**Kick-off: robot arm for tending moulding presses**

Our moulding customers still unload vertical injection presses by hand. They want a floor-mounted six-axis industrial robot arm, with a gripper, that takes each moulding out by its sprue. We expect to build 200 a year and to sell in the middle of the market.

**Work**
- Payload 6 kg at the tool flange, gripper included, with its centre of mass up to 100 mm beyond the flange face.
- Reach 1,436 mm, from the base axis to the wrist centre.
- Base swing at least ±150°. Base, shoulder and elbow reach 130°/s, the wrist axes 250°/s.
- Repeatability ±0.1 mm.
- The gripper holds a 4 mm sprue and draws it at least 25 mm clear while the arm stands still.

**Fit**
- Tool flange to ISO 9409-1-40-4-M6.
- The wrist and the front 400 mm of the forearm enter the press through a gap 180 mm wide.
- The customer's stand has room for 600 × 450 mm, sockets included, mating plugs not.
- At most 220 kg, with the gripper and whatever fixes the arm to the stand.
- The control cabinet exists: 220 V three-phase servo drives and 24 V for brakes. The cell has air at 5 bar.

**Safety and surroundings**
- The arm works in a fenced cell, in oil mist and plastic dust.
- It must not sag when power is cut, and must know its position afterwards.
- If base, shoulder or elbow runs into the end of its travel at full speed and load, the structure must survive.

**Our shop**
We are a small machine builder. Tooling must pay for itself at 200 sets a year, so there is no money for permanent dies. Our boring head stops at 100 mm diameter.

---

## What 6 kg at full stretch asks of each axis

The reach splits into 155 mm from base axis to shoulder, a 590 mm lower arm, a 125 mm rise to the forearm line and 680 mm to the wrist centre: 155 + 590 + √(680² + 125²) = 1,436 mm. The flange stands 103 mm further out.

The shoulder's worst case is the arm stretched level. With estimated link masses and the load 100 mm beyond the flange:

(30 × 0.29 + 21 × 0.63 + 7 × 1.06 + 2 × 1.29 + 6 × 1.47) × 9.81 ≈ 400 N m.

The same sum about J3 gives about 106 N m. J4 and J5 hold about 12.5 N m. A 6 kg load 48 mm off the flange axis puts 2.8 N m on J6. J1 carries no gravity, only inertia.

| Axis | Holds | Motor | Ratio | Rated / peak, N m | Speed |
|---|---|---|---|---|---|
| J1 | inertia | 1 kW | 114.4 | 400 / 1,200 | 150°/s |
| J2 | 400 N m | 1.5 kW | 121 | 412 / 1,029 | 160°/s |
| J3 | 106 N m | 1 kW | 121 | 245 / 612 | 170°/s |
| J4 | 12.5 N m | 200 W | 50 | 24 / 56 | 400°/s |
| J5 | 12.5 N m | 100 W | 100 | 16 / 37 | 300°/s |
| J6 | 2.8 N m | 100 W | 50 | 11 / 23 | 550°/s |

J1 to J3 get cycloidal reducers, whose main bearings also carry the joints. J4 to J6 get strain-wave units with crossed rollers. All are bought, as are the motors.

## Where the motors go

| Choice | Taken | Alternative, and why it loses |
|---|---|---|
| J1 motor | 96 mm beside the axis | On the axis, the 130 mm motor blocks the cable way. An outside loop must pay out π × 366 × 340/360 = 1.1 m round the turret's rim |
| Lower arm | one side only | A fork needs a cheek where the J2 motor stands, so that motor would have to leave its axis |
| J5 motor | across the forearm, with a belt | On the J5 axis it reaches 54 + 86 = 140 mm from the middle. With 75 mm on the other side that is 215 mm, and the gap is 180 |
| J6 motor | inside the wrist | Shafts through the forearm need bevel gears, which add play. The motor costs J2 only 0.62 × 9.81 × 1.27 = 7.7 N m |

The one-sided arm is twisted by what hangs in the middle plane: 36 kg × 9.81 × 0.145 m = 51 N m. An iron channel takes that at low stress; how far it twists is to be tested with the repeatability.

## Turning ±170° with the harness inside

The J1 motor's pinion drives a hollow centre gear at 3:1. Its second toothing drives the reducer's three cranks. A fixed steel tube of 49 mm bore runs up through the gear and carries the harness. The lines are free over at least 830 mm, so J1 twists them 170/0.83 = 205° per metre. Their cores lie loose in braided sleeves rated for 360°.

Two conduits take the lines on to the arm and the elbow. At J4 the wrist lines make 2.3 turns round a Ø52 shaft in a Ø126 room. At J5 two leads coil inside a hollow ring. The tool's lines hang outside, with one slack turn for J6.

## Spending the energy at the end of travel

The stretched arm brings an estimated 215 J to J1's stop. A pin fixed in the base would have no stroke to absorb it. So the pin stands in a slide between two urethane buffers: a lug on the turret meets it at 172° and drives it up to 25 mm, where a buffer takes about 235 J at 19 kN. That leaves 20 J on estimated masses, and a drive still pushing would add 1,200 × 25/168 = 179 J: it must be shown to cut out first, or the buffers must grow. One pin serves both ends.

J2 and J3 have four urethane bumpers on the lower arm. They meet stops cast on turret and elbow, 3° past the range one way and 9° the other. The estimates are 240 J and 26 kN at J2, 76 J and 14.5 kN at J3. J4 to J6 have only the controller's limits.

The footing plate passes the crashes on to the stand through four M16 bolts of class 8.8, 305 mm apart one way and 400 mm the other. J2's crash is the hardest on them: 26 kN × 0.184 m = 4.8 kN m. Its 240 J at 160°/s mean 62 kg m², so the arm stops at 78 rad/s², and its 41 kg m jolt the shoulder with 3.2 kN, 0.47 m from the plate's middle. That adds 1.5 kN m, and the arm's weight 0.5. Tipping over a corner, these 6.8 kN m pull one bolt with 6.8/4 × √(1/0.1525² + 1/0.2²) = 14 kN; each is tightened to about 75 kN. J1's crash twists the plate with 19 × 0.168 = 3.2 kN m, and friction holds 4 × 75 × 0.1 × 0.25 = 7.5 kN m. A plate 380 mm wide would carry the base, but leaves only 10 mm beside its feet, so this one is 440 mm wide.

## A forearm that fits the press

The J5 motor lies in the forearm box. Two 20-tooth pulleys and a 96-tooth belt of 5 mm pitch set the centres at (96 − 20) × 5/2 = 190 mm. A slide plate gives ±2 mm for tension. The covers bring the forearm to 150 mm wide.

The forearm hangs on the front of the J4 shaft, which runs in the reducer's crossed rollers and a ball bearing 91 mm ahead of them. The overhang of about 63 N m loads that bearing with 63/0.091 + 15 × 9.81 ≈ 840 N. An 80 × 100 mm bearing carries several kN.

## Taking the sprue

Fingers with a 90° vee and cross teeth close on the sprue. Each jaw could travel 1.25 mm further, so the grip force really reaches the plastic. A bought air slide with 30 mm of stroke draws the moulding clear.

## Iron below the elbow, aluminium beyond it

At 200 sets a year, sand patterns pay and dies don't. Mass counts most far from the shoulder, so the castings from the elbow outward are aluminium.

| Pieces | Material | Process and what it asks |
|---|---|---|
| Base, turret, lower arm | ductile iron | sand cast with mostly 1.5° of draft, milled; seats over Ø100 ground, since the boring head can't reach them |
| Elbow housing, forearm, wrist body, side covers, box lid | aluminium A356 | sand cast, 2 to 4 mm of stock on machined faces; the elbow's 110, 113 and 120 mm seats, too wide for the boring head, milled on a circular path and gauged |
| Centre gear, pinion, input gears | 16MnCr5 | turned, hobbed, case hardened, ground; necks for the hob's run-out |
| J4 shaft; J4 and J6 adapters | aluminium 7075-T6; 6061-T6 | turned, drilled |
| Tool flange, stop pin | 42CrMo4 | turned from pre-hardened bar |
| Cable tube, end washer, hollow ring; slide plate; stop slide | steel C45 | turned; milled; sawn |
| Gripper plates, fingers, tension block | aluminium 6061-T6 | milled |
| Steel covers, conduit plates | DC01 | laser cut flat, no bends |
| Junction box, harness bracket | aluminium 6063-T6 | sawn from stock sections |
| Footing plate; connector and valve plates; cover gaskets | S235; aluminium 5052-H32; NBR | laser cut |
| Belt pulleys | aluminium 6061-T6 | turned, grooves milled, keyway broached |
| Battery board | FR4 | etched, parts placed |

## Building it and getting back in

1. Press the upper bearing on the centre gear at the bench. Slide the gear into the inverted turret, then lower the J1 reducer over its other journal.
2. Lay buffers, slide and pin in the base. Set the turret on and screw the reducer's output from below.
3. Add the J1 motor, the J2 reducer, the lower arm and the J2 motor, then the elbow with its J3 reducer, and the J3 motor. Each motor brings its gear.
4. Build wrist and belt drive into the forearm, and screw the forearm to the J4 shaft.
5. Draw in the two finished harnesses; the wrist's lines already went in with the J4 shaft, wound round it. The two harnesses meet at screwed couplings on a bracket in the lower arm.

For service, J1 turns to −90°. A notch in the rim then lets the stop pin out, and the buffers leave through the connector opening with the robot still on its base. The arm's cover comes off without disturbing a line.

## Check against the brief

| Target | Verdict |
|---|---|
| 6 kg, centre 100 mm out | to be tested; on estimated masses J2 holds about 400 of 412 N m |
| Reach 1,436 mm | met |
| Base swing ±150° | met, ±170° |
| 130°/s and 250°/s | met, slowest 150 and 300°/s; J5's motor then runs at its full 5,000 rpm |
| ±0.1 mm | to be tested |
| 4 mm sprue, 25 mm clear | stroke met, 30 mm; the hold on the plastic to be tested |
| ISO flange | met: four M6 on a 40 mm circle, 50 mm rim, 25 mm recess, 6 mm dowel |
| 180 mm gap | met with J4 and J6 at zero: 150 mm over the covers, under 160 with the tool lines' loop. Missed with J4 at 90°: the lines run 134 mm off the forearm's axis, and with half their bundle's thickness that is 134 + 5 + 49 = 188 mm. So the controller must be set to hold J4 and J6 at zero while the forearm is in the gap, which the customer still has to agree to; J2, J3 and J5 alone take the hand in and out |
| 600 × 450 mm | met at the foot, 531 × 440 mm over the socket levers |
| 220 kg | 204 kg by estimate, with the bolts into the stand; to be weighed |
| 220 V, 24 V, 5 bar | met: 220 V motors, 24 V brakes and valve; 5 bar gives the slide 2 × π/4 × (10² − 6²) × 0.5 = 50 N less its spring, for under 0.5 kg |
| No sag, position kept | a brake and absolute encoder in every motor, with a back-up cell in the base; holding to be tested |
| Crash at full speed | not shown until J1's buffers, J2's bumpers and J3's lugs are settled; then to be tested |
| Oil mist and dust | lip seals, O-rings and gaskets; still open are the J1 tube's top, the lower conduit's mouth in the turret, the stop pin's 27 × 77 mm slot into the cable room, and three holes and two M16 threads in the lower arm, which need two boots, a sliding cover and plugs; to be tested with these |
| 200 a year without dies | met, eight sand patterns |
| Middle price | not costed; motors, reducers and the patterns' payback must be worked out before release |

Weak spots that stay open:
- J2 has only 2 to 3% of rated torque in hand at full stretch, so a heavy casting would use it up. The castings must be weighed and the sum redone; over 412 N m it needs a larger reducer.
- A J2 bumper is squeezed by about 70% in a full-speed crash and must be renewed after it. The 26 kN must be checked on its maker's curve, or the bumper made taller.
- The corners at the roots of J3's cast lugs are stressed well above the rest of the root. The drawing must call for temper T6, and the corners be worked out against its 165 MPa yield or rounded further.
- The tool lines' slack loop hangs in the open and can snag, so it needs a sprung holder.

The gravest: the stretched arm can tip over if it isn't bolted down, and I don't know the customer's stand. Its four M16 threads, and whether it carries 6.8 kN m of tipping and 3.2 kN m of twist in a crash, must be worked out and agreed with the customer before any arm is released. The model ends at the footing plate and doesn't have the stand or these four bolts.

design.py (build123d, millimetres) builds the pieces and their assembly, and ends with product, the parts list, where each made piece names the folder of its shop programs. Its other words: bodies: what moves as one, the first standing still; joins: how the copies of a body hold; joints: a tree, each at 0 in the pose drawn; couples: gears, screws, belts and cables; cables: drawn only; order: each copy with the way it comes from, and how far; show: about six seconds of the product at work; stands: false if it is held, hung or bolted down; mounted: what a wall, door or bench holds; yearly: how many are made in a year; spec: the ratings, loads, sizes and flows of such a product; drives: what moves each axis; tools: tool points with their payload. Part 1 of 5:

FILE: design.py
"""Six-axis industrial arm: 6 kg payload, 1,436 mm reach, with a pneumatic sprue gripper."""

import math
from collections import namedtuple
from functools import cache

from build123d import *


# ================================================================ axes and pose
J2_AHEAD, J2_HEIGHT, ARM_LENGTH, J4_RISE, FOREARM_LENGTH, FLANGE_REACH = 155, 420, 590, 125, 680, 103
J1_POSE, J2_POSE, J3_POSE, J5_POSE = 5.5, 28, -3.5, -58.5  # from arm upright, forearm level, flange ahead
J1_RANGE, J2_RANGE, J3_RANGE = (-170, 170), (-85, 155), (-75, 145)
J4_RANGE, J5_RANGE, J6_RANGE = (-190, 190), (-130, 130), (-360, 360)
OVERRUN = 3  # degrees from the controller's limit to the rear hard stops of J2 and J3, and a third of the way to their front ones; J4 to J6 have the controller's limits only

# ================================================================ shop practice
DRAFT, STOCK, LEAD_IN = 1.5, 3, 0.5  # on castings, on their machined faces, on bores and spigots
SPIGOT_PLAY, RUNNING_PLAY, PRESS, BACKLASH = 0.03, 0.1, 0.015, 0.1  # spigots and pilots, running fits, bearing seats, teeth
# Beside a pilot or a round dowel, a diamond pin only clocks its piece. By diameter: its lands, the play of its head and the oversize of its p6 shank
DIAMOND = {4: (1, 0.03, 0.015), 6: (1, 0.03, 0.015), 8: (1.6, 0.03, 0.02), 12: (2.5, 0.07, 0.025)}
END_FLOAT = 0.5  # beside a second bearing and under a spigot, for the sum of the lengths
PITCH = {2: 0.4, 3: 0.5, 4: 0.7, 5: 0.8, 6: 1, 8: 1.25, 10: 1.5, 16: 2}
CLEARANCE = {2: 2.4, 3: 3.4, 4: 4.5, 5: 5.5, 6: 6.6, 8: 9, 10: 11, 16: 18}
HEAD = {2: 3.8, 3: 5.5, 4: 7, 5: 8.5, 6: 10, 8: 13, 10: 16, 16: 24}
HEX_KEY = {2: 1.5, 3: 2.5, 4: 3, 5: 4, 6: 5, 8: 6, 10: 8, 16: 14}
COUNTERBORE = {3: 6.5, 4: 8, 5: 10, 6: 11, 8: 15, 10: 18, 16: 33}
DRILL_POINT = 0.3  # height of a 118 degree point, in diameters
MARK_SIZE = (3, 2)  # a slot each side of every joint: a 3 mm blade drops into both when the axis stands at zero

Round = namedtuple("Round", "start outside inside grooves recesses nose", defaults=((), (), None))  # steps (diameter, to); grooves outside and recesses inside (diameter, from, to); a cone at the end (diameter, length)
Holes = namedtuple("Holes", "face spots d depth kind through sink pitch", defaults=(None, None))
Mark = namedtuple("Mark", "face angle start end")  # a zero mark, along a ray of its face
Clip = namedtuple("Clip", "bore outside width reach thickness hole")  # DIN 3016, rubber lined; reach: from the screw to the loop
Grommet = namedtuple("Grommet", "hole bore length tight", defaults=(0.4,))


# Faces of a link, named for the way they look. The arm reaches toward -x; its motors stand out toward -y.
def top(z, x=0, y=0):
    return Plane((x, y, z), (1, 0, 0), (0, 0, 1))


def under(z, x=0, y=0):
    return Plane((x, y, z), (1, 0, 0), (0, 0, -1))


def near(y, x=0, z=0):
    return Plane((x, y, z), (1, 0, 0), (0, -1, 0))


def far(y, x=0, z=0):
    return Plane((x, y, z), (1, 0, 0), (0, 1, 0))


def rear(x, y=0, z=0):
    return Plane((x, y, z), (0, 1, 0), (1, 0, 0))


def front(x, y=0, z=0):
    return Plane((x, y, z), (0, 1, 0), (-1, 0, 0))


def polar(r, angle):
    return r * math.cos(math.radians(angle)), r * math.sin(math.radians(angle))


def swung(spot, angle):
    return tuple(Vector(spot).rotate(Axis.Z, angle))[:2]


def ring(diameter, count, start=0):
    return [polar(diameter / 2, start + 360 * k / count) for k in range(count)]


def corners(w, h):
    return [(sx * w / 2, sy * h / 2) for sx, sy in ((1, 1), (-1, 1), (-1, -1), (1, -1))]


def pair(dx, dy=0):
    return [(-dx / 2, -dy / 2), (dx / 2, dy / 2)]


def flipped(spots):
    """The same places, on a face that looks the other way."""
    return [(x, -y) for x, y in spots]


CENTRE = [(0, 0)]


def tapped(face, spots, m, depth, through=False, pitch=None, spot_face=None):
    return Holes(face, spots, m, depth, "tap", through, spot_face, pitch or PITCH[m])


def drilled(face, spots, d, depth, sink=None):
    return Holes(face, spots, d, depth, "drill", True, sink)


def reamed(face, spots, d, depth, through=False):
    return Holes(face, spots, d, depth, "ream", through)


def bolted(face, spots, m, depth, sunk=0):
    """Clearance holes for socket screws, counterbored by sunk."""
    return drilled(face, spots, CLEARANCE[m], depth, (COUNTERBORE[m], sunk) if sunk else None)


def depths(holes):
    """How deep the full size goes; then diameter and depth of the drill that goes first."""
    if holes.kind == "tap":
        full = holes.depth + (2 * holes.pitch if holes.through else 0)
        return full, round(holes.d - holes.pitch + 0.01, 1), full + (1.6 if holes.through else 2.5) * holes.pitch
    full = holes.depth + (1 if holes.through else 0)
    return (full, holes.d - 0.2, full + 1) if holes.kind == "ream" else (full, holes.d, full)


def spigot(d):
    return d - SPIGOT_PLAY


def seat_of(bearing):
    return bearing.outside - PRESS


def journal_of(bearing):
    return bearing.bore + PRESS


def tip_diameter(gear):
    return gear.module * (gear.teeth + 2 + 2 * gear.shift)


def centres(a, b):
    return a.module * (a.teeth + b.teeth) / 2


def case_ring(unit):
    return ring(unit.case_circle, unit.case_count, 180 / unit.case_count)


def o_ring_recess(frame):
    """Round a motor's pilot, under its flange."""
    return frame.pilot + 2 * O_RING_GROOVE[0], O_RING_GROOVE[1]


def mark_line(mark):
    return [polar(r, mark.angle) for r in (mark.start, mark.end)]


def output_dowel(unit):
    """Clocks a link on its reducer's output."""
    if isinstance(unit, Cycloid):
        return reamed(top(unit.output_face), [polar(unit.out_circle / 2, CARRIER_DOWEL_TURN)], CARRIER_DOWEL[0], CARRIER_DOWEL[1] / 2)
    return reamed(top(unit.output_face), [polar(*unit.dowel)], WAVE_DOWEL[0], WAVE_DOWEL[1] / 2)


def dowel_hole(face, unit):
    """Its mate in the link, in a face that looks toward the reducer."""
    hole = output_dowel(unit)
    return reamed(face, flipped(hole.spots), hole.d, hole.depth + END_FLOAT)


def seats(holes, lift=0):
    """Where the screws of these holes bear."""
    return [holes.face.location * Pos(x, y, lift - (holes.sink[1] if holes.sink else 0)) for x, y in holes.spots]


# ================================================================ bought drives, to their catalogue sizes
Frame = namedtuple("Frame", "side corner flange pilot pilot_height circle screw shaft shaft_length end_screw brake cap cap_length")
FRAME_130 = Frame(130, 22, 12, 110, 6, 145, 8, 22, 55, 5, 26, 84, 46)
FRAME_60 = Frame(60, 5, 7, 50, 3, 70, 4, 14, 30, 5, 22, 52, 20)
FRAME_40 = Frame(40, 3.5, 6, 30, 3, 46, 3, 8, 25, 3, 16, 36, 16)
Motor = namedtuple("Motor", "frame length watts grams")
J1_MOTOR, J2_MOTOR, J3_MOTOR = Motor(FRAME_130, 142, 1000, 5900), Motor(FRAME_130, 184, 1500, 8200), Motor(FRAME_130, 166, 1000, 6700)
J4_MOTOR, WRIST_MOTOR = Motor(FRAME_60, 116, 200, 1300), Motor(FRAME_40, 86, 100, 620)
COLLAR = FRAME_130.pilot_height + 1  # the shoulder of a large motor's shaft
Key = namedtuple("Key", "shaft width length sunk to")  # DIN 6885 A, square; to: the floor of the hub's keyway
GEAR_KEY, PULLEY_KEY, GEAR_KEY_AT, SHAFT_FLAT = Key(FRAME_130.shaft, 6, 25, 3.5, 13.8), Key(FRAME_40.shaft, 3, 10, 1.8, 5.4), 22.5, 0.5  # the keys that such motors are sold with
CAP_CHAMFER, CAP_SCREWS, CAP_SEAM = 4, (25, 90, 180, 270, 335), 9  # a large motor's encoder lid; its screws by their angles
Shell = namedtuple("Shell", "insert thread nut")  # MIL-DTL-5015; neither plug goes on the other's socket
POWER_SHELL, ENCODER_SHELL = Shell("20-18", 31.75, 37), Shell("18-1", 28.58, 34)  # 1 1/4-18 and 1 1/8-18 UNEF
SOCKET_PITCH, SOCKET_FROM, SOCKET_TO, SOCKET_FLANGE, SHELL_WALL, SHELL_KEY = 1.41, 70, 80, 38, 2.5, 3  # from the motor's axis
PLUG_STRAIGHT, PLUG_BEND, PLUG_TAIL, NUT_LENGTH, NUT_FLUTES = 88, 60, 44, 18, 18
LeadPlug = namedtuple("LeadPlug", "flange hood nose screws at")  # a small motor's; at: ahead of the seam between stator and brake
POWER_PLUG, ENCODER_PLUG = LeadPlug((30, 13), 19, (18, 11), 24, 8), LeadPlug((24, 10), 13, (12, 7), 18, -6)  # 6 poles on 6 x 5.5 mm, and 9 poles
LEAD_BLOCK, LEAD_NOSE, LEAD_FLANGE, LEAD_HOOD = 3, 6, 3, 7  # heights: the socket on the motor, and the plug in and on it

# Cycloidal reducers: z = 0 at the seat of the case's flange, the output toward +z
Gear = namedtuple("Gear", "module teeth shift", defaults=(0,))
Cycloid = namedtuple("Cycloid", "flange flange_height body back output output_face case_circle case_screw case_count out_circle out_screw pins sun planet grams")
INPUT_GEAR, SUN_GEAR = Gear(1, 15, 0.3), Gear(1.25, 56)
J1_REDUCER = Cycloid(222, 22, 182, -12, 156, 71, 204, 8, 12, 126, 10, 52, SUN_GEAR, Gear(1.25, 40), 14600)
J2_REDUCER = Cycloid(159, 13, 133, -26, 112, 24, 146, 6, 16, 88, 10, 40, INPUT_GEAR, Gear(1, 45, -0.3), 6300)
J3_REDUCER = Cycloid(133, 13, 113, -26, 94, 24, 123, 5, 16, 72, 8, 40, INPUT_GEAR, Gear(1, 45, -0.3), 3800)
OUTPUT_SCREWS, CRANKS, OUTPUT_PILOT = 9, 3, 3
CARRIER_DOWEL, CARRIER_DOWEL_TURN = (8, 20), 100
DRAIN_AT, DRAIN_D, DRAIN_LEVEL, DRAIN_O_RING = polar(J1_REDUCER.out_circle / 2, -CARRIER_DOWEL_TURN), 6, 40, 12  # J1's grease leaves between the main bearings
PLANET_GAP, PLANET_WIDTH, CRANK_D, CRANK_LENGTH, MAIN_BEARING = 1.5, 9, 16, 26, (9, 11)
O_RING, O_RING_GROOVE, O_RING_AT, CARRIER_BORE, CARRIER_O_RING = 2, (2.8, 1.5), -6, 22, 30

# Strain-wave reducers: z = 0 at the input face, the output toward +z
Wave = namedtuple("Wave", "flange flange_height body length mouth output output_face floor eye case_circle case_screw out_circle out_screw out_count dowel ratio grams neck", defaults=(0,))
J4_REDUCER = Wave(93, 10, 72, 40, 56, 54, 44, 12, 18, 82, 5, 32, 5, 6, (16, 30), 50, 980)  # size 20
J5_REDUCER = Wave(74, 7, 62, 19, 16, 48, 24, 7, 13, 68, 3, 27, 4, 6, (18, 30), 100, 500, 3)  # size 17, flat, with an input shaft; its flange starts behind a neck
J6_REDUCER = Wave(62, 0, 62, 24, 20, 48, 26.5, 7, 10, 55, 3, 16, 4, 6, (18, 0), 50, 440)  # size 17, flat
WAVE_CASE_SCREWS, WAVE_WALL, WAVE_END, CROSSED_ROLLER, WAVE_DOWEL = 6, 3, 2, (4, 6), (4, 10)

Race = namedtuple("Race", "bore outside width")
J1_BEARING, J4_BEARING, J5_BEARING = Race(65, 85, 10), Race(80, 100, 10), Race(55, 72, 9)  # 6813, 6816, 6811
INPUT_BEARING, PILOT_BEARING = Race(FRAME_40.shaft, J5_REDUCER.mouth, 5), Race(6, J5_REDUCER.eye, 5)  # 688 and 686, which take the belt's pull in the J5 reducer
J1_SHOULDER = (79, 2)  # leaves the turning inner ring of a 6813 free
BONDED_SEAL, PLUG_WASHER = (5.7, 10, 1), (6.2, 10, 1)  # under the input gears' screws; DIN 7603 A under the grease plugs
TUBE_SEAL, INPUT_SEAL, J4_SEAL = Race(55, 70, 8), Race(35, 50, 7), Race(100, 120, 8)  # DIN 3760

# ================================================================ base
PEDESTAL, PEDESTAL_CORNER, PEDESTAL_THICK = (-185, 310, -220, 220), 40, 25  # the footing plate, bolted down on the customer's stand
BOLT_SQUARE, JACK_SQUARE, FOOT_SQUARE, FOOT_WIDTH, FOOT_HEIGHT = 305, 338, 360, 78, 29
DRUM_R, DRUM_TOP, DRUM_WALL, SOLE_R, SOLE_HEIGHT, RIM_UNDER = 146, 135, 12, 162, 20, 140
RIB, RIB_TOP, RIB_END = 12, 68, 188
BOX_END, BOX_HALF, BOX_TOP, BOX_PAD, BOX_WALL = 300, 102, 123, 126, 10
BOX_PAD_SPAN, LID_X, LID_SIZE, LID_WALL = (153, 272), 230, (68, 190, 42), 4
BASE_DECK, BASE_BOSS, BASE_BOSS_D = (56, 66), (52, 72), 176
HATCH_D, HATCH_SEAT_D, HATCH_SUNK, HATCH_LEDGE, HATCH_CIRCLE = 210, 252, 8, 20, 234
PLATE_Z, PLATE_SIZE, PLATE_OPENING = 62, (184, 114, 6), (144, 99)
HAN_PITCH, HAN_OVER_LEVERS, HAN_LEVER, HAN_MODULE = 62, 57, (18, 2, 14), (14.6, 34, 30)  # a lever's reach, thickness and pivot height
Socket = namedtuple("Socket", "at flange body cutout screws modules")
POWER_SOCKET, SIGNAL_SOCKET = Socket((0, -HAN_PITCH / 2), 113, 93, 82, 103, 4), Socket((-16, HAN_PITCH / 2), 93, 73, 65, 83, 3)  # X1, Han 16B; X2, Han 10B: neither takes the other's plug
HAN_WIDTH, HAN_CUTOUT, HAN_SCREWS, HAN_FLANGE, HAN_HEIGHT, HAN_INSERT = 43, 35, 32, 4, 29, 16
AIR_PORT_AT, DRAIN_PORT_AT, EARTH_AT = (60, 37), (60, 13), (38, 36)
EARTH_WASHER, EARTH_LUG, LUG_BARREL = (5.3, 10, 0.8), (5.3, 10, 0.8), (4.5, 7, 16)  # DIN 6798 A; ring terminal, its barrel's diameter and span
TRUNK_CLIP, ARM_CLIP, LEAD_CLIP = Clip(29, 34, 15, 27, 2, 6.4), Clip(21, 26, 15, 24, 2, 6.4), Clip(20, 25, 15, 24, 2, 8.4)  # each a little under its bundle
TRUNK_CLIP_AT, LEAD_CLIP_LIFT = (208, 14), 55
LEAD_GROMMET, GROMMET_FLANGE = Grommet(12, 4, 10), (2, 1.5)  # the flange's width and height
BASE_DOWEL = (12, 24)
# J1's stop trails, so that one pin serves both ends: the turret's lug meets it at 172 degrees and drives its slide into one of two buffers.
# 25 mm of a buffer take 235 J at 19 kN; the stretched arm with 6 kg brings 215 J at full speed, its rotor included.
STOP_R, STOP_LUG = 168, (26, 20, 12)
STOP_PIN_D, STOP_SLIDE, BUFFER, BUFFER_TRAVEL, CRADLE, CRADLE_LIP, CRADLE_GAP = 25, (40, 52, 45), (40, 63), 25, 44, (8, 14), 76
STOP_PIN_GAP, BUFFER_GAP = 3, 1  # over the pin and each side of its slide, since the cradle stays as cast
BOARD_SIZE, BOARD_HOLES, BOARD_CORNER, BOARD_DRILL, BOARD_LIFT, BOARD_PLUG_Y, LEAD_HOLE_Y = (44, 96, 1.6), (35, 87), 2, 3.2, 5, 38, 62
CELL_AT, CELL_PEGS, CELL_PEG_D = (-7, -28), ((-6, 2.75), (6, 49.25)), 2.65  # Keystone 2460 holder
COVER_SHEET = 2
TUBE_BORE, TUBE_TOP, TUBE_FLANGE, TUBE_CIRCLE, TUBE_GROOVE_Z = 49, 238, (86, 5), 72, 80
TUBE_NOSE = (51.3, 5)  # DIN 3760's lead-in: the tube enters its seal from the lip's side
TUBE_BUSH = Grommet(TUBE_BORE, 45, 12, 0.04)

FOOT_HOLES = bolted(top(FOOT_HEIGHT), corners(BOLT_SQUARE, BOLT_SQUARE), 16, FOOT_HEIGHT, 2)
JACK_TAPS = tapped(top(FOOT_HEIGHT), corners(JACK_SQUARE, JACK_SQUARE), 8, FOOT_HEIGHT, True)  # to lift the base off its dowels
PEDESTAL_TAPS = tapped(top(PEDESTAL_THICK), FOOT_HOLES.spots, 16, PEDESTAL_THICK, True)
STAND_HOLES = bolted(top(PEDESTAL_THICK), corners(BOLT_SQUARE, 400), 16, PEDESTAL_THICK)  # beside the feet, for the bolts into the stand; a crash at J2 pulls one with 14 kN
PEDESTAL_DOWELS = reamed(top(PEDESTAL_THICK), pair(0, 2 * DRUM_R), BASE_DOWEL[0], PEDESTAL_THICK, True)
FOOT_DOWELS = reamed(under(0), PEDESTAL_DOWELS.spots, BASE_DOWEL[0], BASE_DOWEL[1] / 2 + 1)
J1_DOWEL = dowel_hole(top(BASE_BOSS[1] - OUTPUT_PILOT), J1_REDUCER)
DRAIN_TAP = tapped(under(BASE_BOSS[0]), [DRAIN_AT], 10, BASE_BOSS[1] - OUTPUT_PILOT - BASE_BOSS[0], True, 1)
BASE_MARK = Mark(top(DRUM_TOP), 70, DRUM_R - 18, DRUM_R)
J1_CARRIER_HOLES = bolted(under(BASE_BOSS[0]), flipped(ring(J1_REDUCER.out_circle, OUTPUT_SCREWS)), 10, BASE_BOSS[1] - BASE_BOSS[0])
TUBE_TAPS = tapped(under(BASE_BOSS[0]), ring(TUBE_CIRCLE, 4, 45), 5, 11)
HATCH_TAPS = tapped(under(HATCH_SUNK), ring(HATCH_CIRCLE, 6, 30), 5, HATCH_LEDGE - HATCH_SUNK, True)
PLATE_TAPS = tapped(rear(BOX_END, 0, PLATE_Z), corners(166, 84) + pair(166), 5, 10)
LID_TAPS = tapped(top(BOX_PAD, LID_X), corners(50, 170), 5, 13, True)
BOARD_TAPS = tapped(top(BOX_PAD, LID_X), corners(*BOARD_HOLES), 3, 8)
STOP_SLOT_FACE, STOP_SLOT = top(BOX_PAD, STOP_R), (STOP_PIN_D + 2, STOP_PIN_D + 2 + 2 * BUFFER_TRAVEL)
STOP_SLIDE_HOLE = drilled(top(STOP_SLIDE[2]), CENTRE, STOP_PIN_D, STOP_SLIDE[2])
STOP_PIN_LENGTH = RIM_UNDER - STOP_PIN_GAP - BASE_DECK[1]
STOP_PIN = Round(0, [(STOP_PIN_D - RUNNING_PLAY, STOP_PIN_LENGTH)], [(0, STOP_PIN_LENGTH)])
PULLER_TAP = tapped(top(STOP_PIN.outside[0][1]), CENTRE, 6, 10)
LEAD_HOLE = drilled(top(BOX_PAD, LID_X, LEAD_HOLE_Y), CENTRE, LEAD_GROMMET.hole, 13)
TRUNK_CLIP_TAP = tapped(top(BOX_WALL, *TRUNK_CLIP_AT), CENTRE, 6, BOX_WALL, True)
DRIVER_HOLE = drilled(top(BOX_PAD, *TRUNK_CLIP_AT), CENTRE, LEAD_GROMMET.hole, 13)  # under the lid, for the clip's screw
TUBE_HOLES = bolted(under(BASE_BOSS[0] - TUBE_FLANGE[1]), TUBE_TAPS.spots, 5, TUBE_FLANGE[1])
LID_HOLES = bolted(top(LID_SIZE[2]), LID_TAPS.spots, 5, LID_SIZE[2], 1)
SOCKET_TAPS = tapped(top(PLATE_SIZE[2]), [(each.at[0] + u, each.at[1] + v) for each in (POWER_SOCKET, SIGNAL_SOCKET) for u, v in corners(each.screws, HAN_SCREWS)], 4, PLATE_SIZE[2], True)
PORT_TAPS = tapped(top(PLATE_SIZE[2]), [AIR_PORT_AT, DRAIN_PORT_AT], 12, PLATE_SIZE[2], True, 1)
EARTH_TAP = tapped(top(PLATE_SIZE[2]), [EARTH_AT], 5, PLATE_SIZE[2], True)
CABLE_TUBE = Round(BASE_BOSS[0] - TUBE_FLANGE[1], [(TUBE_FLANGE[0], BASE_BOSS[0]), (TUBE_SEAL.bore, TUBE_TOP)], [(TUBE_BORE, TUBE_TOP)],
                   [(TUBE_SEAL.bore - 2 * O_RING_GROOVE[1], TUBE_GROOVE_Z - O_RING_GROOVE[0] / 2, TUBE_GROOVE_Z + O_RING_GROOVE[0] / 2)], nose=TUBE_NOSE)

# ================================================================ turret
RIM_R, RIM_TOP, RIM_ROUND, RIM_SLOPE, GEAR_DRUM_R, DRUM_FLAT, DECK = 183, 165, 11, 8, 159, -144, 236
TURRET_WALL, TURRET_FLOOR, TURRET_CEILING, CASE_RING = 12, 152, 220, (115, 162)
PINION, CENTRE_WHEEL, WHEEL_SPAN = Gear(2, 24), Gear(2, 72), (184, 202)
J1_MOTOR_X = centres(PINION, CENTRE_WHEEL)
J1_PAD_TOP, J1_PAD_UNDER, MOTOR_PAD = 239, 200, 138
SHOULDER_R, REDUCER_FACE, WALL_FAR, J2_PAD_FACE = 88, 88, 84, -28
WALL_FOOT, WALL_REAR, WALL_KNEE, WALL_BLEND = -144, -18, 312, 8
WALL_NEAR = [(-4, 384, 12), (-52, 335, 20), (-74, RIM_TOP - 10)]  # the near face of the shoulder wall, y and z
HOLLOW_Z, HOLLOW_Y = (DECK + 1, 322), (-43, 72)
CENTRE_BOSS_D, UPPER_BEARING_Z, TUBE_SEAL_Z, TUBE_CLEAR = 104, 206, 219, 58
GEAR_BORE_END, INPUT_SEAL_END, MOTOR_WALL, INPUT_CLEAR = 48, 17, 23, 40
WALL_PADS = ((-52, -28, 262, 295, -63), (-54, -33, 315, 345, -57))  # on the near face of the shoulder wall: x, z and the face's y
CONDUIT_PLATE, CONDUIT_PLATE_SCREWS, CONDUIT_OFFSET, TURRET_OUTLET, TURRET_WINDOW = (100, 60), (84, 44), 18, (-78, 280), 54
STOP_D, STOP_END, STOP_CORNER, STOP_PILLAR = 30, 148, 6, (36, 62)  # the pillar's width and near end
PILLAR_LEDGE = (11, 10)  # reach and thickness; it stands out toward the shoulder, the way that the bumper moves as it is squeezed
STOP_NOTCH, NOTCH_FLARE = STOP_PIN_D + 5, 3  # in the rim's far side: with J1 at -90 degrees the stop pin lifts out through it
MOTOR_BOLTS = ring(FRAME_130.circle, 4, 45)

J1_CASE_TAPS = tapped(under(RIM_UNDER), case_ring(J1_REDUCER), 8, 15)
J1_MOTOR_TAPS = tapped(top(J1_PAD_TOP, J1_MOTOR_X), MOTOR_BOLTS, 8, 16)
J1_GREASE_TAPS = tapped(top(DECK - 1), [(62, 114), (98, 94)], 6, DECK - 1 - TURRET_CEILING, True, spot_face=(14, 4))  # inlet and vent; the grease leaves under the reducer
J2_CASE_TAPS = tapped(far(REDUCER_FACE, -J2_AHEAD, J2_HEIGHT), case_ring(J2_REDUCER), 6, 15)
J2_MOTOR_TAPS = tapped(near(J2_PAD_FACE, -J2_AHEAD, J2_HEIGHT), MOTOR_BOLTS, 8, 16)
J2_OUTLET_TAP = tapped(top(J2_HEIGHT + SHOULDER_R, -J2_AHEAD, 45), CENTRE, 6, 26, True, spot_face=(14, 5))
TURRET_PLATE_TAPS = tapped(far(REDUCER_FACE, *TURRET_OUTLET), corners(*CONDUIT_PLATE_SCREWS), 5, REDUCER_FACE - HOLLOW_Y[1], True)
TURRET_WINDOW_FACE = far(REDUCER_FACE, TURRET_OUTLET[0] + CONDUIT_OFFSET, TURRET_OUTLET[1])
TURRET_J1_MARK = Mark(under(RIM_UNDER), -BASE_MARK.angle, BASE_MARK.start, RIM_R + 2)
TURRET_J2_MARK = Mark(J2_CASE_TAPS.face, -110, J2_REDUCER.flange / 2 + 2.5, SHOULDER_R + 2)

# Gears of the three main axes
SUN_SPAN, CENTRE_GEAR_BORE, CENTRE_GEAR_NECK, CENTRE_SHOULDER = (RIM_UNDER - J1_REDUCER.back + END_FLOAT, 165), 58, 66, 70
PINION_HUB, PINION_TEETH = 40, (34, FRAME_130.shaft_length + 0.5)  # from the motor's flange
SLEEVE_END, INPUT_NECK, INPUT_TEETH, KEYWAY_END, CHIP_ROOM = 60, 12.8, (79, 102), 37, (30, 5)
LOWER_BEARING_Z = SUN_SPAN[0] - J1_BEARING.width
# The lower journal slides into the reducer's own bearing, which its crank gears shut in. The upper bearing is pressed on, and slides into its H7 seat in the turret
LOWER_JOURNAL, UPPER_JOURNAL = J1_BEARING.bore - SPIGOT_PLAY / 2, journal_of(J1_BEARING)

END_WASHER = Round(0, [(32, 4)], [(CLEARANCE[5], 4)])
CENTRE_GEAR = Round(LOWER_BEARING_Z, [(LOWER_JOURNAL, SUN_SPAN[0]), (tip_diameter(SUN_GEAR), SUN_SPAN[1]), (CENTRE_GEAR_NECK, WHEEL_SPAN[0]), (tip_diameter(CENTRE_WHEEL), WHEEL_SPAN[1]),
                                      (CENTRE_SHOULDER, UPPER_BEARING_Z), (UPPER_JOURNAL, UPPER_BEARING_Z + J1_BEARING.width)], [(CENTRE_GEAR_BORE, UPPER_BEARING_Z + J1_BEARING.width)])
PINION_BLANK = Round(COLLAR, [(PINION_HUB, PINION_TEETH[0]), (tip_diameter(PINION), PINION_TEETH[1])], [(FRAME_130.shaft, PINION_TEETH[1])])
INPUT_BLANK = Round(COLLAR, [(INPUT_SEAL.bore, SLEEVE_END), (INPUT_NECK, INPUT_TEETH[0]), (tip_diameter(INPUT_GEAR), INPUT_TEETH[1])],
                    [(FRAME_130.shaft, SLEEVE_END - 4), (CLEARANCE[5] + 0.3, INPUT_TEETH[1])], recesses=[(CHIP_ROOM[0], KEYWAY_END, KEYWAY_END + CHIP_ROOM[1])])

# ================================================================ lower arm
ARM_FACE, HUB_FACE, HUB_BACK, ARM_BACK, ARM_BACK_SPAN = 110, 109, 136, 180, (112, 486)
ARM_EDGE = ((0, 0, 80), (15, 130, 80), (-313, 440, 400), (0, ARM_LENGTH, 68), (-245, 450, -200), (-248, 170, -200))
ARM_HOLE_X, ARM_HOLE_Z, ARM_HOLE_PITCH, ARM_HOLE_D = 22, 305, 84, (30, 20)
ARM_PADS, ARM_PAD_SIZE = ((25, 155, -8), (25, 436, 15)), (52, 10)
ZERO_BLOCKS, ZERO_BLOCK_HEIGHT = ((-50, -28, 92, 114), (-11, 11, 490, 512)), 8
BUMPER, BUMPER_PLATE, BUMPER_Y, BUMPER_X, LUG = (36, 32, 10), 4, 130, (-58, 98), 40  # diameter, height, stud
FRONT_BUMPER_Z, REAR_BUMPER_Z = (184, 435), (157, 451)
CHANNEL_FLOOR, CHANNEL_SPAN, CHANNEL_X = 119, (124, 474), (-33, 76)
ARM_COVER, COVER_BOSS_X, COVER_BOSS_Z, COVER_SEAM = (-41, 83), (-32, 74), (243, 355), 0.5
ENTRY_PLATE, ENTRY_SCREWS = 76, 52  # one each end of the cover, with a conduit's elbow
CONDUIT_D = 40
HARNESS_X, HARNESS_SEAT, CONDUIT_Z, ARM_CLIP_Z = 36, 131, (158, 440), (206, 392)
CONDUIT_AT, CONDUIT_THREAD, CONDUIT_BORE, FITTING_THREAD, FITTING_HEX = [(HARNESS_X, z) for z in CONDUIT_Z], 40, 32, 10, (46, 5)
FITTING_BEND, FITTING_SLEEVE, FITTING_LENGTH, FITTING_TURN = 48, (47, 25), 40, (112, -70)
# The harness parts on a bracket in the arm, each line at a screwed coupling of its own
Coupling = namedtuple("Coupling", "lines level spacing across thread outside length")  # level and spacing on the bracket
POWER_COUPLING = Coupling(("P5", "P6", "P3", "P4"), 17, 25, 20, 17, 21, 46)  # M17
SIGNAL_COUPLING = Coupling(("E4", "valve", "E3", "S56", "air"), 39, 20, 15, 12, 15, 42)  # M12, IEC 61076-2-101; the last place takes the air's union
COUPLING_BACK, COUPLING_HEX, COUPLING_NOSE = 14, 3, 9
BRACKET, BRACKET_AT, BRACKET_SCREWS = (100, 50, 5), (22, 128, 276), (50, 38)  # length, leg and wall of the angle; the screws' span and place

J2_OUTPUT_HOLES = bolted(far(HUB_BACK), ring(J2_REDUCER.out_circle, OUTPUT_SCREWS), 10, HUB_BACK - HUB_FACE, 10)
J3_OUTPUT_HOLES = bolted(far(HUB_BACK, 0, ARM_LENGTH), ring(J3_REDUCER.out_circle, OUTPUT_SCREWS), 8, HUB_BACK - HUB_FACE, 9)
HUB_GREASE_TAPS = tapped(far(HUB_BACK), flipped([(0, 0), (0, ARM_LENGTH)]), 6, HUB_BACK - HUB_FACE, True, spot_face=(20, 4))
COVER_SPOTS, ENTRY_SPOTS = ([(x, z) for x in COVER_BOSS_X for z in levels] for levels in (COVER_BOSS_Z, (-ENTRY_SCREWS / 2, ENTRY_SCREWS / 2)))
ARM_COVER_TAPS = tapped(far(ARM_BACK), flipped(COVER_SPOTS + [(x, entry + z) for entry in CONDUIT_Z for x, z in ENTRY_SPOTS]), 5, 11)
ARM_CLIP_TAPS = tapped(far(HARNESS_SEAT + STOCK), flipped([(HARNESS_X + ARM_CLIP.reach, z) for z in ARM_CLIP_Z]), 6, 14, spot_face=(20, STOCK))
HARNESS_TAPS = tapped(ARM_CLIP_TAPS.face, flipped([(BRACKET_AT[0] + x, BRACKET_AT[2] + BRACKET_SCREWS[1]) for x, _ in pair(BRACKET_SCREWS[0])]), 5, 15, spot_face=(20, HARNESS_SEAT + STOCK - BRACKET_AT[1]))
ARM_EARTH_TAP = tapped(ARM_CLIP_TAPS.face, flipped([(-8, 160)]), 5, 14, spot_face=(20, STOCK))
BRACKET_HOLES = bolted(far(BRACKET[2], 0, BRACKET_SCREWS[1]), pair(BRACKET_SCREWS[0]), 5, BRACKET[2])
POWER_HOLES, SIGNAL_HOLES = (drilled(top(BRACKET[2]), [((k - (len(row.lines) - 1) / 2) * row.spacing, row.level) for k in range(len(row.lines))], row.thread + 0.5, BRACKET[2])
                             for row in (POWER_COUPLING, SIGNAL_COUPLING))
HUB_DOWELS = [dowel_hole(near(HUB_FACE + OUTPUT_PILOT, 0, z), unit) for z, unit in ((0, J2_REDUCER), (ARM_LENGTH, J3_REDUCER))]
ARM_MARKS = [Mark(near(ARM_FACE - ZERO_BLOCK_HEIGHT), -TURRET_J2_MARK.angle, 94, 126), Mark(near(ARM_FACE - ZERO_BLOCK_HEIGHT, 0, ARM_LENGTH), -90, 76, 102)]
ARM_SIDE_HOLES = drilled(near(ARM_FACE, ARM_HOLE_X, ARM_HOLE_Z), pair(0, 2 * ARM_HOLE_PITCH), ARM_HOLE_D[1], CHANNEL_FLOOR - ARM_FACE)
ARM_PAD_TAPS = tapped(near(ARM_FACE - ARM_PAD_SIZE[1]), [p[:2] for p in ARM_PADS], 16, CHANNEL_FLOOR - ARM_FACE + ARM_PAD_SIZE[1], True)
FRONT_BUMPER_TAPS = tapped(front(BUMPER_X[0], BUMPER_Y), flipped([(0, z) for z in FRONT_BUMPER_Z]), BUMPER[2], 15)
REAR_BUMPER_TAPS = tapped(rear(BUMPER_X[1], BUMPER_Y), [(0, z) for z in REAR_BUMPER_Z], BUMPER[2], 15)


def stop_for(side, along, angle, beyond=STOP_D / 2):
    """The centre of the stop that a bumper, along from its joint, meets at that angle."""
    return swung((BUMPER_X[side] + (2 * side - 1) * (BUMPER[1] + beyond), along), angle)


def stop_lug(side, along, angle, root, *back):
    """The level of a lug's root, and its corners there (x, z, radius): two span the bumper's face, with the draft allowed for."""
    beyond = STOP_CORNER - (BUMPER_Y - root) * math.tan(math.radians(DRAFT))
    return root, [(*stop_for(side, along + (1 - 2 * side) * end, angle, beyond), STOP_CORNER) for end, _ in pair(BUMPER[0])] + list(back)


J2_STOP = stop_for(1, REAR_BUMPER_Z[0], J2_RANGE[0] - OVERRUN)
J2_FRONT_STOP = stop_lug(0, FRONT_BUMPER_Z[0], J2_RANGE[1] + 3 * OVERRUN, HOLLOW_Y[1], (110, -216, 6), (110, -197, 6))  # a flat pad on the turret's drum
PILLAR_X, PILLAR_TOP = J2_STOP[0] - J2_AHEAD, J2_STOP[1] + J2_HEIGHT + STOP_D / 2 + 2  # at its near end, from where it falls by its draft
TURRET_EARTH_TAP = tapped(top(round(PILLAR_TOP), round(PILLAR_X), STOP_PILLAR[1] + 7), CENTRE, 5, 11, spot_face=(18, 2))

# ================================================================ elbow; stations on the J4 line count forward from J3
BARREL_R, BARREL_ROOM_R, BARREL_FRONT, BARREL_REAR, TROUGH_END = 73, 63, 255, 80, 62
TROUGH_CUT = ((-BARREL_REAR, 110, 15), (TROUGH_END + 8, 63))
ELBOW_HUB_R, J3_PAD_FACE, GUSSET, GUSSET_WIDTH = 77, -41, (-92, 72, 10), 64
FAR_WALL, EAR, VALVE_PAD = (-BARREL_REAR - 10, 58, 186, 75), (10, 67, 178, 214, 39), (-152, -36, 212, 30, 80)
TOP_PAD, SIDE_PAD, ZERO_PAD, KEEL = (-BARREL_FRONT + 1, -198, 215, 18), (-148, -108, 94, 118, 82), (-252, -236, 103, 143, 76), (32, -100)
J4_MOTOR_FACE, BULKHEAD, BULKHEAD_BORE, ADAPTER_D, ADAPTER_CIRCLE, ADAPTER_END = 100, (108, 122), 94, 118, 107, 112
FRONT_WALL, J4_BEARING_AT, J4_SEAL_AT, J4_SHOULDER_D = 226, 233, 246, 96
ELBOW_JUNCTION, ELBOW_JUNCTION_FACE, JUNCTION_HEIGHT, JUNCTION_WALL = (-120, J4_RISE), 77, 50, 3
REAR_WAY, FRONT_WAY, WAY_GROMMETS = 91, 150, (Grommet(31, 19, 10), Grommet(29, 14, 10))  # to the trough and to the J4 coil, which its grommet grips; both pass the harness plugs
AIR_WAYS, AIR_WAY_HEIGHT, AIR_GROMMET = (104, FRONT_WAY), 24, Grommet(12, 8, 5)  # in the junction box's top, to and from the valve
J4_SHAFT_D, J4_SHAFT_BORE, J4_SHAFT_FLOOR, J4_WINDOW, J4_WINDOW_AT, WINDOW_TRIM = 52, 43, 8, (44, 34), 205, (1.5, 2.5)
ROLL_FLANGE, ROLL_CIRCLE, ROLL_PILOT = (256, 272), 128, 74
ROLL_BUSH = Grommet(ROLL_PILOT - 10, 14, 16)  # grips the wrist's lines in the shaft
VALVE_PLATE, VALVE_AT, VALVE_SIZE, VALVE_HOLES, VALVE_COIL = (122, 52, 6), (-94, 56), (56, 18, 26), 24, 24
# J3's stops are two lugs of the casting. At full speed with 6 kg the axis brings 76 J, its rotor included, and a bumper takes them at 14.5 kN: under 100 MPa at a lug's root, but for its corners
J3_FRONT_STOP = stop_lug(0, FRONT_BUMPER_Z[1] - ARM_LENGTH, J3_RANGE[0] - 3 * OVERRUN, 36,
                         (-145, 84, 6), (-168, 97, -7), (-181, 134, 6), (-198, 134, 6), (-198, 84, 6))  # an angle round the junction box
J3_REAR_STOP = stop_lug(1, REAR_BUMPER_Z[1] - ARM_LENGTH, J3_RANGE[1] + OVERRUN, BARREL_ROOM_R + 1, (-36, 205, 6), (-82, 205, 6), (-82, 169, 6))  # on the valve's pad
STOP_RIB = (-186, 77, 6), (-76, 72, 8), (-76, 100, 8), (-170, 131, 6), (-186, 131, 6)  # ties the front lug to the junction pad and the gusset

J3_CASE_TAPS = tapped(far(REDUCER_FACE), case_ring(J3_REDUCER), 5, 14)
J3_MOTOR_TAPS = tapped(near(J3_PAD_FACE), MOTOR_BOLTS, 8, 16)
J3_OUTLET_TAP = tapped(rear(ELBOW_HUB_R, 25), CENTRE, 6, 25, True, spot_face=(14, 4))
BULKHEAD_TAPS = tapped(rear(-BULKHEAD[0], 0, J4_RISE), ring(ADAPTER_CIRCLE, 6, 30), 5, BULKHEAD[1] - BULKHEAD[0], True)
ELBOW_JUNCTION_TAPS = tapped(far(ELBOW_JUNCTION_FACE, *ELBOW_JUNCTION), corners(*CONDUIT_PLATE_SCREWS), 5, 11)
ELBOW_EARTH_TAP = tapped(ELBOW_JUNCTION_TAPS.face, [(-16, 19)], 5, 9)
ELBOW_WAYS = [(far(ELBOW_JUNCTION_FACE, -station, J4_RISE), (size.hole, 18)) for station, size in zip((REAR_WAY, FRONT_WAY), WAY_GROMMETS)]
J4_SEAM = J4_MOTOR_FACE - J4_MOTOR.length + FRAME_60.cap_length + FRAME_60.brake
PLUG_DRIVER_HOLES = drilled(far(FAR_WALL[3], -J4_SEAM, J4_RISE), [(-each.at, z) for each in (POWER_PLUG, ENCODER_PLUG) for _, z in pair(0, each.screws)], 6, 14)  # for the J4 plugs' screws
AIR_WAY_HOLES = drilled(near(-CONDUIT_PLATE[1] / 2, -ELBOW_JUNCTION[0], AIR_WAY_HEIGHT), [(-station, 0) for station in AIR_WAYS], AIR_GROMMET.hole, JUNCTION_WALL)
ELBOW_J3_MARK = Mark(J3_CASE_TAPS.face, -ARM_MARKS[1].angle, J3_REDUCER.flange / 2 + 2.5, ELBOW_HUB_R + 1)
ELBOW_J4_MARK = Mark(near(-ZERO_PAD[4], 0, J4_RISE), 180, -ZERO_PAD[1] - 2, -ZERO_PAD[0] + 2)
VALVE_PLATE_TAPS = tapped(top(VALVE_PAD[2], *VALVE_AT), corners(64, 34), 5, 12)
TOP_PAD_TAPS = tapped(top(TOP_PAD[2], (TOP_PAD[0] + TOP_PAD[1]) / 2), pair(32), 8, 14)
ADAPTER_HOLES = bolted(under(J4_MOTOR_FACE), BULKHEAD_TAPS.spots, 5, BULKHEAD[0] - J4_MOTOR_FACE)
J4_MOTOR_TAPS = tapped(under(J4_MOTOR_FACE), ring(FRAME_60.circle, 4, 45), 4, ADAPTER_END - J4_MOTOR_FACE, True)
J4_CASE_TAPS = tapped(under(J4_MOTOR_FACE), ring(J4_REDUCER.case_circle, WAVE_CASE_SCREWS), 5, ADAPTER_END - J4_MOTOR_FACE, True)
J4_SHAFT_START = ADAPTER_END + J4_REDUCER.output_face
J4_OUTPUT_HOLES = bolted(top(J4_SHAFT_START + J4_SHAFT_FLOOR), ring(J4_REDUCER.out_circle, J4_REDUCER.out_count), 5, J4_SHAFT_FLOOR)
ROLL_TAPS = tapped(top(ROLL_FLANGE[1]), [spot for k, spot in enumerate(ring(ROLL_CIRCLE, 16)) if k % 4 != 2], 8, ROLL_FLANGE[1] - ROLL_FLANGE[0], True)
ROLL_DOWEL = reamed(top(ROLL_FLANGE[1]), [polar(ROLL_CIRCLE / 2, 225)], 6, 8)
J4_DOWEL = dowel_hole(under(J4_SHAFT_START), J4_REDUCER)
SHAFT_MARK = Mark(front(-BARREL_R), -90, ROLL_FLANGE[0] - 2, ROLL_FLANGE[1] + 2)
VALVE_TAPS = tapped(top(VALVE_PLATE[2]), pair(VALVE_HOLES), 3, VALVE_PLATE[2], True)
J4_ADAPTER = Round(J4_MOTOR_FACE, [(ADAPTER_D, BULKHEAD[0]), (spigot(BULKHEAD_BORE), ADAPTER_END), (spigot(J4_REDUCER.mouth), ADAPTER_END + 2)],
                   [(o_ring_recess(FRAME_60)[0], J4_MOTOR_FACE + O_RING_GROOVE[1]), (FRAME_60.pilot, ADAPTER_END + 2)])
J4_SHAFT = Round(J4_SHAFT_START - 3, [(spigot(J4_REDUCER.eye), J4_SHAFT_START), (J4_SHAFT_D, J4_BEARING_AT), (journal_of(J4_BEARING), J4_BEARING_AT + J4_BEARING.width + END_FLOAT),
                                      (J4_BEARING.bore + 6, J4_SEAL_AT), (J4_SEAL.bore, ROLL_FLANGE[0]), (2 * BARREL_R, ROLL_FLANGE[1]), (spigot(ROLL_PILOT), ROLL_FLANGE[1] + 4)],
                 [(0, J4_SHAFT_START + J4_SHAFT_FLOOR), (J4_SHAFT_BORE, J4_BEARING_AT + 5), (ROLL_BUSH.hole, ROLL_FLANGE[1] + 4)])

# ================================================================ forearm, from the wrist centre back
FOREARM_HALF, CHEEK_R, FOREARM_HIGH, FORK_END, NECK_START, NECK_R, NECK_HALF = 55, 47, 49, 145, 352, 54, 47
ROOT_FACE, ROOT_FLANGE, SPOT_R = FOREARM_LENGTH - ROLL_FLANGE[1], 12, 55
FORK_HALF, HUB_HALF, CHEEK_BOSS_R = 46, 39.5, 45.5
CHAMBER, CHAMBER_HALF, CHAMBER_HIGH, WINDOW_HIGH, NECK_ROOM_R = (FORK_END + 10, 338), 36, 41, 24, 40
LEDGE, LEDGE_SPAN, LEDGE_HIGH, LEDGE_SCREWS = 44, (FORK_END + 5, 333), 33.5, 57
J5_SEAT, J5_BEARING_SEAT, J5_SHOULDER_D = 47, 44, 66
COVER_END, COVER_RIM, COVER_HEIGHT, COVER_CROWN, COVER_SLOPE, COVER_WALL, GASKET = 347, 4, 19, (36, 338, 18), 42, 4, 1
COVER_SCREWS = [(x, z) for x in (73, 227, 340) for z in (-39.5, 39.5)] + [polar(41, 180 + a) for a in (-27, 27)]
FITTING_X, FITTING_PAD, FITTING_Y = 255, 52, (-18, 3, 21)
BELT_PITCH, BELT_TEETH, BELT_WIDTH, BELT_BACK, BELT_AT = 5, 96, 9, 1.7, 62  # HTD 5M
PULLEY_TEETH, PITCH_LINE, PULLEY_WIDTH, PULLEY_FLANGE = 20, 0.57, 13, (36, 1.5)
GROOVE_DEPTH, GROOVE_R, TOOTH_R, GROOVE_FLANK = 2.2, 1.6, 0.45, 10  # HTD 5M
J5_MOTOR_X = (BELT_TEETH - PULLEY_TEETH) * BELT_PITCH / 2

SLIDE_SIZE, SLIDE_SCREWS, SLIDE_TRAVEL, SLIDE_LUG, TENSION_X, TENSION_WIDTH = (62, 66, 5), 44, 4, (20, 16, 10), 242, 12
BLOCK_X, BLOCK_SIZE, BLOCK_FLANGE = 300, (36, 44, 26), 3
CLIP_X, CLIP_SCREWS, CLIP_SIZE, CLIP_FLANGE, LEAD_Y = 62, 26, (10, 36, 14), 4, 65  # the J6 leads' clamp
J6_LEADS = ((5, 3), (4, -3))  # power and encoder: diameter, and height in the clamp

ROOT_HOLES = bolted(rear(ROOT_FACE), ROLL_TAPS.spots, 8, ROOT_FLANGE)
ROOT_DOWEL = reamed(rear(ROOT_FACE), flipped(ROLL_DOWEL.spots), 6, ROOT_FLANGE, True)
COVER_TAPS = [tapped(face, COVER_SCREWS, 4, 9, True) for face in (near(-FOREARM_HALF), far(FOREARM_HALF))]
J5_CASE_TAPS = tapped(near(-J5_SEAT), ring(J5_REDUCER.case_circle, WAVE_CASE_SCREWS), 3, J5_SEAT - HUB_HALF, True)
SLIDE_TAPS = tapped(near(-LEDGE, J5_MOTOR_X), corners(SLIDE_SCREWS, LEDGE_SCREWS), 4, LEDGE - CHAMBER_HALF, True)
TENSION_TAPS = tapped(near(-LEDGE, TENSION_X), pair(0, LEDGE_SCREWS), 4, LEDGE - CHAMBER_HALF, True)
BLOCK_TAPS = tapped(far(LEDGE, BLOCK_X), pair(0, LEDGE_SCREWS), 4, LEDGE - CHAMBER_HALF, True)
CLIP_TAPS = tapped(far(FOREARM_HALF, CLIP_X), pair(0, CLIP_SCREWS), 3, 5)
FOREARM_EARTH_TAP = tapped(far(FOREARM_HALF), flipped([(38, -18)]), 5, 7.5)
TOOL_SOCKET_TAP = tapped(top(FITTING_PAD, FITTING_X), [(0, FITTING_Y[0])], 12, FITTING_PAD - CHAMBER_HIGH, True, 1)
TOOL_AIR_TAPS = tapped(top(FITTING_PAD, FITTING_X), [(0, y) for y in FITTING_Y[1:]], 10, FITTING_PAD - CHAMBER_HIGH, True, 1)
COVER_HOLES = drilled(top(COVER_HEIGHT), COVER_SCREWS, CLEARANCE[4], COVER_HEIGHT, (12, COVER_HEIGHT - COVER_RIM + 1.5))  # the spot faces scallop the crown
J5_MOTOR_TAPS = tapped(top(SLIDE_SIZE[2]), ring(FRAME_40.circle, 4, 45), 3, SLIDE_SIZE[2], True)
LUG_TAP = tapped(rear(SLIDE_SIZE[0] / 2, 0, SLIDE_LUG[2] / 2), CENTRE, 4, SLIDE_SIZE[0] / 2 - FRAME_40.pilot / 2, True)
TENSION_HOLES = bolted(top(SLIDE_SIZE[2]), TENSION_TAPS.spots, 4, SLIDE_SIZE[2])
TENSION_WAY = bolted(rear(TENSION_WIDTH / 2, 0, SLIDE_LUG[2] / 2), CENTRE, 4, TENSION_WIDTH)
FOREARM_MARK = Mark(top(CHEEK_BOSS_R), 90, HUB_HALF - 2, FORK_HALF + 4)
PULLEY_D = PULLEY_TEETH * BELT_PITCH / math.pi - 2 * PITCH_LINE
PULLEY_SPAN = PULLEY_FLANGE[1] - PULLEY_WIDTH / 2, PULLEY_WIDTH / 2  # of its teeth
PULLEY_TAP = tapped(rear(PULLEY_D / 2), CENTRE, 3, PULLEY_D / 2 - PULLEY_KEY.to, True)
PULLEY = Round(-PULLEY_WIDTH / 2, [(PULLEY_FLANGE[0], PULLEY_SPAN[0]), (PULLEY_D, PULLEY_SPAN[1])], [(PULLEY_KEY.shaft, PULLEY_SPAN[1])])

# ================================================================ wrist, the nose toward -z
WRIST_R, WRIST_HALF, WRIST_NECK_R, NOSE_R, NOSE_SPAN, NOSE_CIRCLE = 46, 37, 36, 44, (48.5, 59), 79
WRIST_ROOM_R, WRIST_ROOM_Y, NOSE_ROOM_D, NOSE_BORE, J6_MOTOR_FACE, J6_SEAT, NOSE_END = 40, (-23, 27), 58, 64, 52, 62, 66
RING_PILOT, RING_BORE, RING_CIRCLE, RING_FLOOR, RING_END, RING_WALL, SNAP_RING = 36, 31, 43, 4, 60, 3, (52, 2)  # DIN 471
NOSE_O_RING, J5_PILOT = 67, 4
J6_COILS, RING_CLAMP, RING_CLAMP_FOOT, RING_CLAMP_SCREWS, RING_LEAD_Y = (17, 12.4), (9, 22, 7, 13), 2, (19, 15), 50  # the radii of the J6 leads, and their clamp in the ring
TOOL_D, TOOL_RIM, TOOL_RIM_HEIGHT, TOOL_RECESS, TOOL_CIRCLE = 62, 50, 9, (25, 10.5), 40  # ISO 9409-1-40-4-M6; 6.5 of the recess are free over the screw heads
J5_OUTPUT_Y = J5_SEAT + J5_REDUCER.flange_height - J5_REDUCER.output_face
J6_OUTPUT_Z = J6_SEAT + J6_REDUCER.output_face
TOOL_BACK = J6_OUTPUT_Z - 2

J5_OUTPUT_HOLES = bolted(far(WRIST_ROOM_Y[0]), ring(J5_REDUCER.out_circle, J5_REDUCER.out_count), 4, J5_OUTPUT_Y + WRIST_ROOM_Y[0], 2)
RING_TAPS = tapped(far(WRIST_HALF), ring(RING_CIRCLE, 4, 45), 3, WRIST_HALF - WRIST_ROOM_Y[1], True)
NOSE_TAPS = tapped(under(-NOSE_SPAN[1]), ring(NOSE_CIRCLE, 6), 3, 7)
RING_HOLES = bolted(top(WRIST_HALF + RING_FLOOR), RING_TAPS.spots, 3, RING_FLOOR)
RING_CLAMP_TAPS = tapped(RING_HOLES.face, [(RING_CLAMP_SCREWS[0], y) for _, y in pair(0, RING_CLAMP_SCREWS[1])], 3, RING_FLOOR, True)
NOSE_HOLES = bolted(top(NOSE_END), NOSE_TAPS.spots, 3, NOSE_END - NOSE_SPAN[1], 1)
J6_CASE_HOLES = bolted(under(J6_MOTOR_FACE), ring(J6_REDUCER.case_circle, WAVE_CASE_SCREWS), 3, J6_SEAT - J6_MOTOR_FACE, 3.5)
J6_MOTOR_TAPS = tapped(under(J6_MOTOR_FACE), ring(FRAME_40.circle, 4, 45), 3, J6_SEAT - J6_MOTOR_FACE, True)
J6_OUTPUT_HOLES = bolted(top(FLANGE_REACH - TOOL_RECESS[1]), ring(J6_REDUCER.out_circle, J6_REDUCER.out_count), 4, FLANGE_REACH - TOOL_RECESS[1] - J6_OUTPUT_Z)
TOOL_TAPS = tapped(top(FLANGE_REACH), ring(TOOL_CIRCLE, 4, 45), 6, FLANGE_REACH - J6_OUTPUT_Z, True)
TOOL_DOWEL = reamed(top(FLANGE_REACH), [(-TOOL_CIRCLE / 2, 0)], 6, 7)
J5_DOWEL = dowel_hole(near(-J5_OUTPUT_Y), J5_REDUCER)
J5_DOWEL_WAY = drilled(J5_DOWEL.face, J5_DOWEL.spots, depths(J5_DOWEL)[1], J5_OUTPUT_Y + WRIST_ROOM_Y[0])  # only the drill goes through: the reamer's step keeps the pin out of the motor's room
J6_DOWEL = dowel_hole(under(J6_OUTPUT_Z), J6_REDUCER)
WRIST_MARK = Mark(far(WRIST_HALF), 180, WRIST_R - 7, WRIST_R + 2)
NOSE_MARK = Mark(top(NOSE_END), -90, J6_REDUCER.body / 2 + 3, NOSE_R + 2)
TOOL_MARK = Mark(top(FLANGE_REACH - TOOL_RIM_HEIGHT), NOSE_MARK.angle, TOOL_RIM / 2 + 2.5, TOOL_D / 2 + 2)
SNAP_AT = J5_BEARING_SEAT + J5_BEARING.width
HOLLOW_RING = Round(WRIST_HALF - 3, [(spigot(RING_PILOT), WRIST_HALF), (J5_BEARING.bore + 5, J5_BEARING_SEAT), (journal_of(J5_BEARING), RING_END)],
                    [(RING_BORE, WRIST_HALF + RING_FLOOR), (J5_BEARING.bore - 2 * RING_WALL, RING_END)], [(SNAP_RING[0], SNAP_AT, SNAP_AT + SNAP_RING[1] + 0.15)])
J6_ADAPTER = Round(J6_MOTOR_FACE, [(spigot(NOSE_BORE), NOSE_SPAN[1]), (2 * NOSE_R, NOSE_END)],
                   [(FRAME_40.pilot, J6_MOTOR_FACE + FRAME_40.pilot_height + 0.5), (FRAME_40.shaft + 10, J6_SEAT), (J6_REDUCER.body, NOSE_END)])
TOOL_FLANGE = Round(TOOL_BACK, [(TOOL_D, FLANGE_REACH - TOOL_RIM_HEIGHT), (spigot(TOOL_RIM), FLANGE_REACH)],
                    [(J6_REDUCER.output, J6_OUTPUT_Z), (0, FLANGE_REACH - TOOL_RECESS[1]), (TOOL_RECESS[0], FLANGE_REACH)])

# ================================================================ gripper; stations count out from the wrist centre
HAND_PLATE, HAND_PLATE_SPAN, HAND_X = (-74, 30, 56), (95, 108), -48
AIR_SLIDE, SLIDE_RODS, SLIDE_STROKE, SLIDE_END = (26, 36, 60), (6, 22), 30, (16, 203, 210)
MID_PLATE, GRIPPER, RAIL = (52, 30, 12), (46, 26, 53), (50, 16, 12)
JAW, JAW_STROKE, JAW_CLOSE, SPRUE_D = (12, 10, 28), 5, 1.25, 4  # each jaw can close by JAW_CLOSE more than the sprue lets it
FINGER, FINGER_VEE, SERRATION_DEPTH, SERRATION_PITCH, SERRATIONS = (6, 10, 35), 1.5, 0.8, 2, 6  # a 90 degree vee for the sprue, and teeth across it
MOULDING = (170, 336, 8)  # span, level of the runner, depth
GRIPPER_AT = SLIDE_END[2] + MID_PLATE[2]
JAW_AT = GRIPPER_AT + GRIPPER[2] + RAIL[2]
FINGER_FACE, FINGER_TIP = SPRUE_D / math.sqrt(2) - FINGER_VEE, JAW_AT + 1 + FINGER[2]
JAW_IN, JAW_OUT = FINGER_FACE + FINGER[0], FINGER_FACE + FINGER[0] + JAW[0]
SERRATION_AT = [FINGER_TIP - SERRATION_PITCH * (k + 0.75) for k in range(SERRATIONS)]

HAND_HOLES = bolted(top(HAND_PLATE_SPAN[1]), TOOL_TAPS.spots, 6, HAND_PLATE_SPAN[1] - FLANGE_REACH)
HAND_DOWEL = reamed(top(HAND_PLATE_SPAN[1]), TOOL_DOWEL.spots, 6, HAND_PLATE_SPAN[1] - FLANGE_REACH, True)
AIR_SLIDE_HOLES = bolted(under(HAND_PLATE_SPAN[0], HAND_X), corners(16, 26), 4, HAND_PLATE_SPAN[1] - HAND_PLATE_SPAN[0], 5)
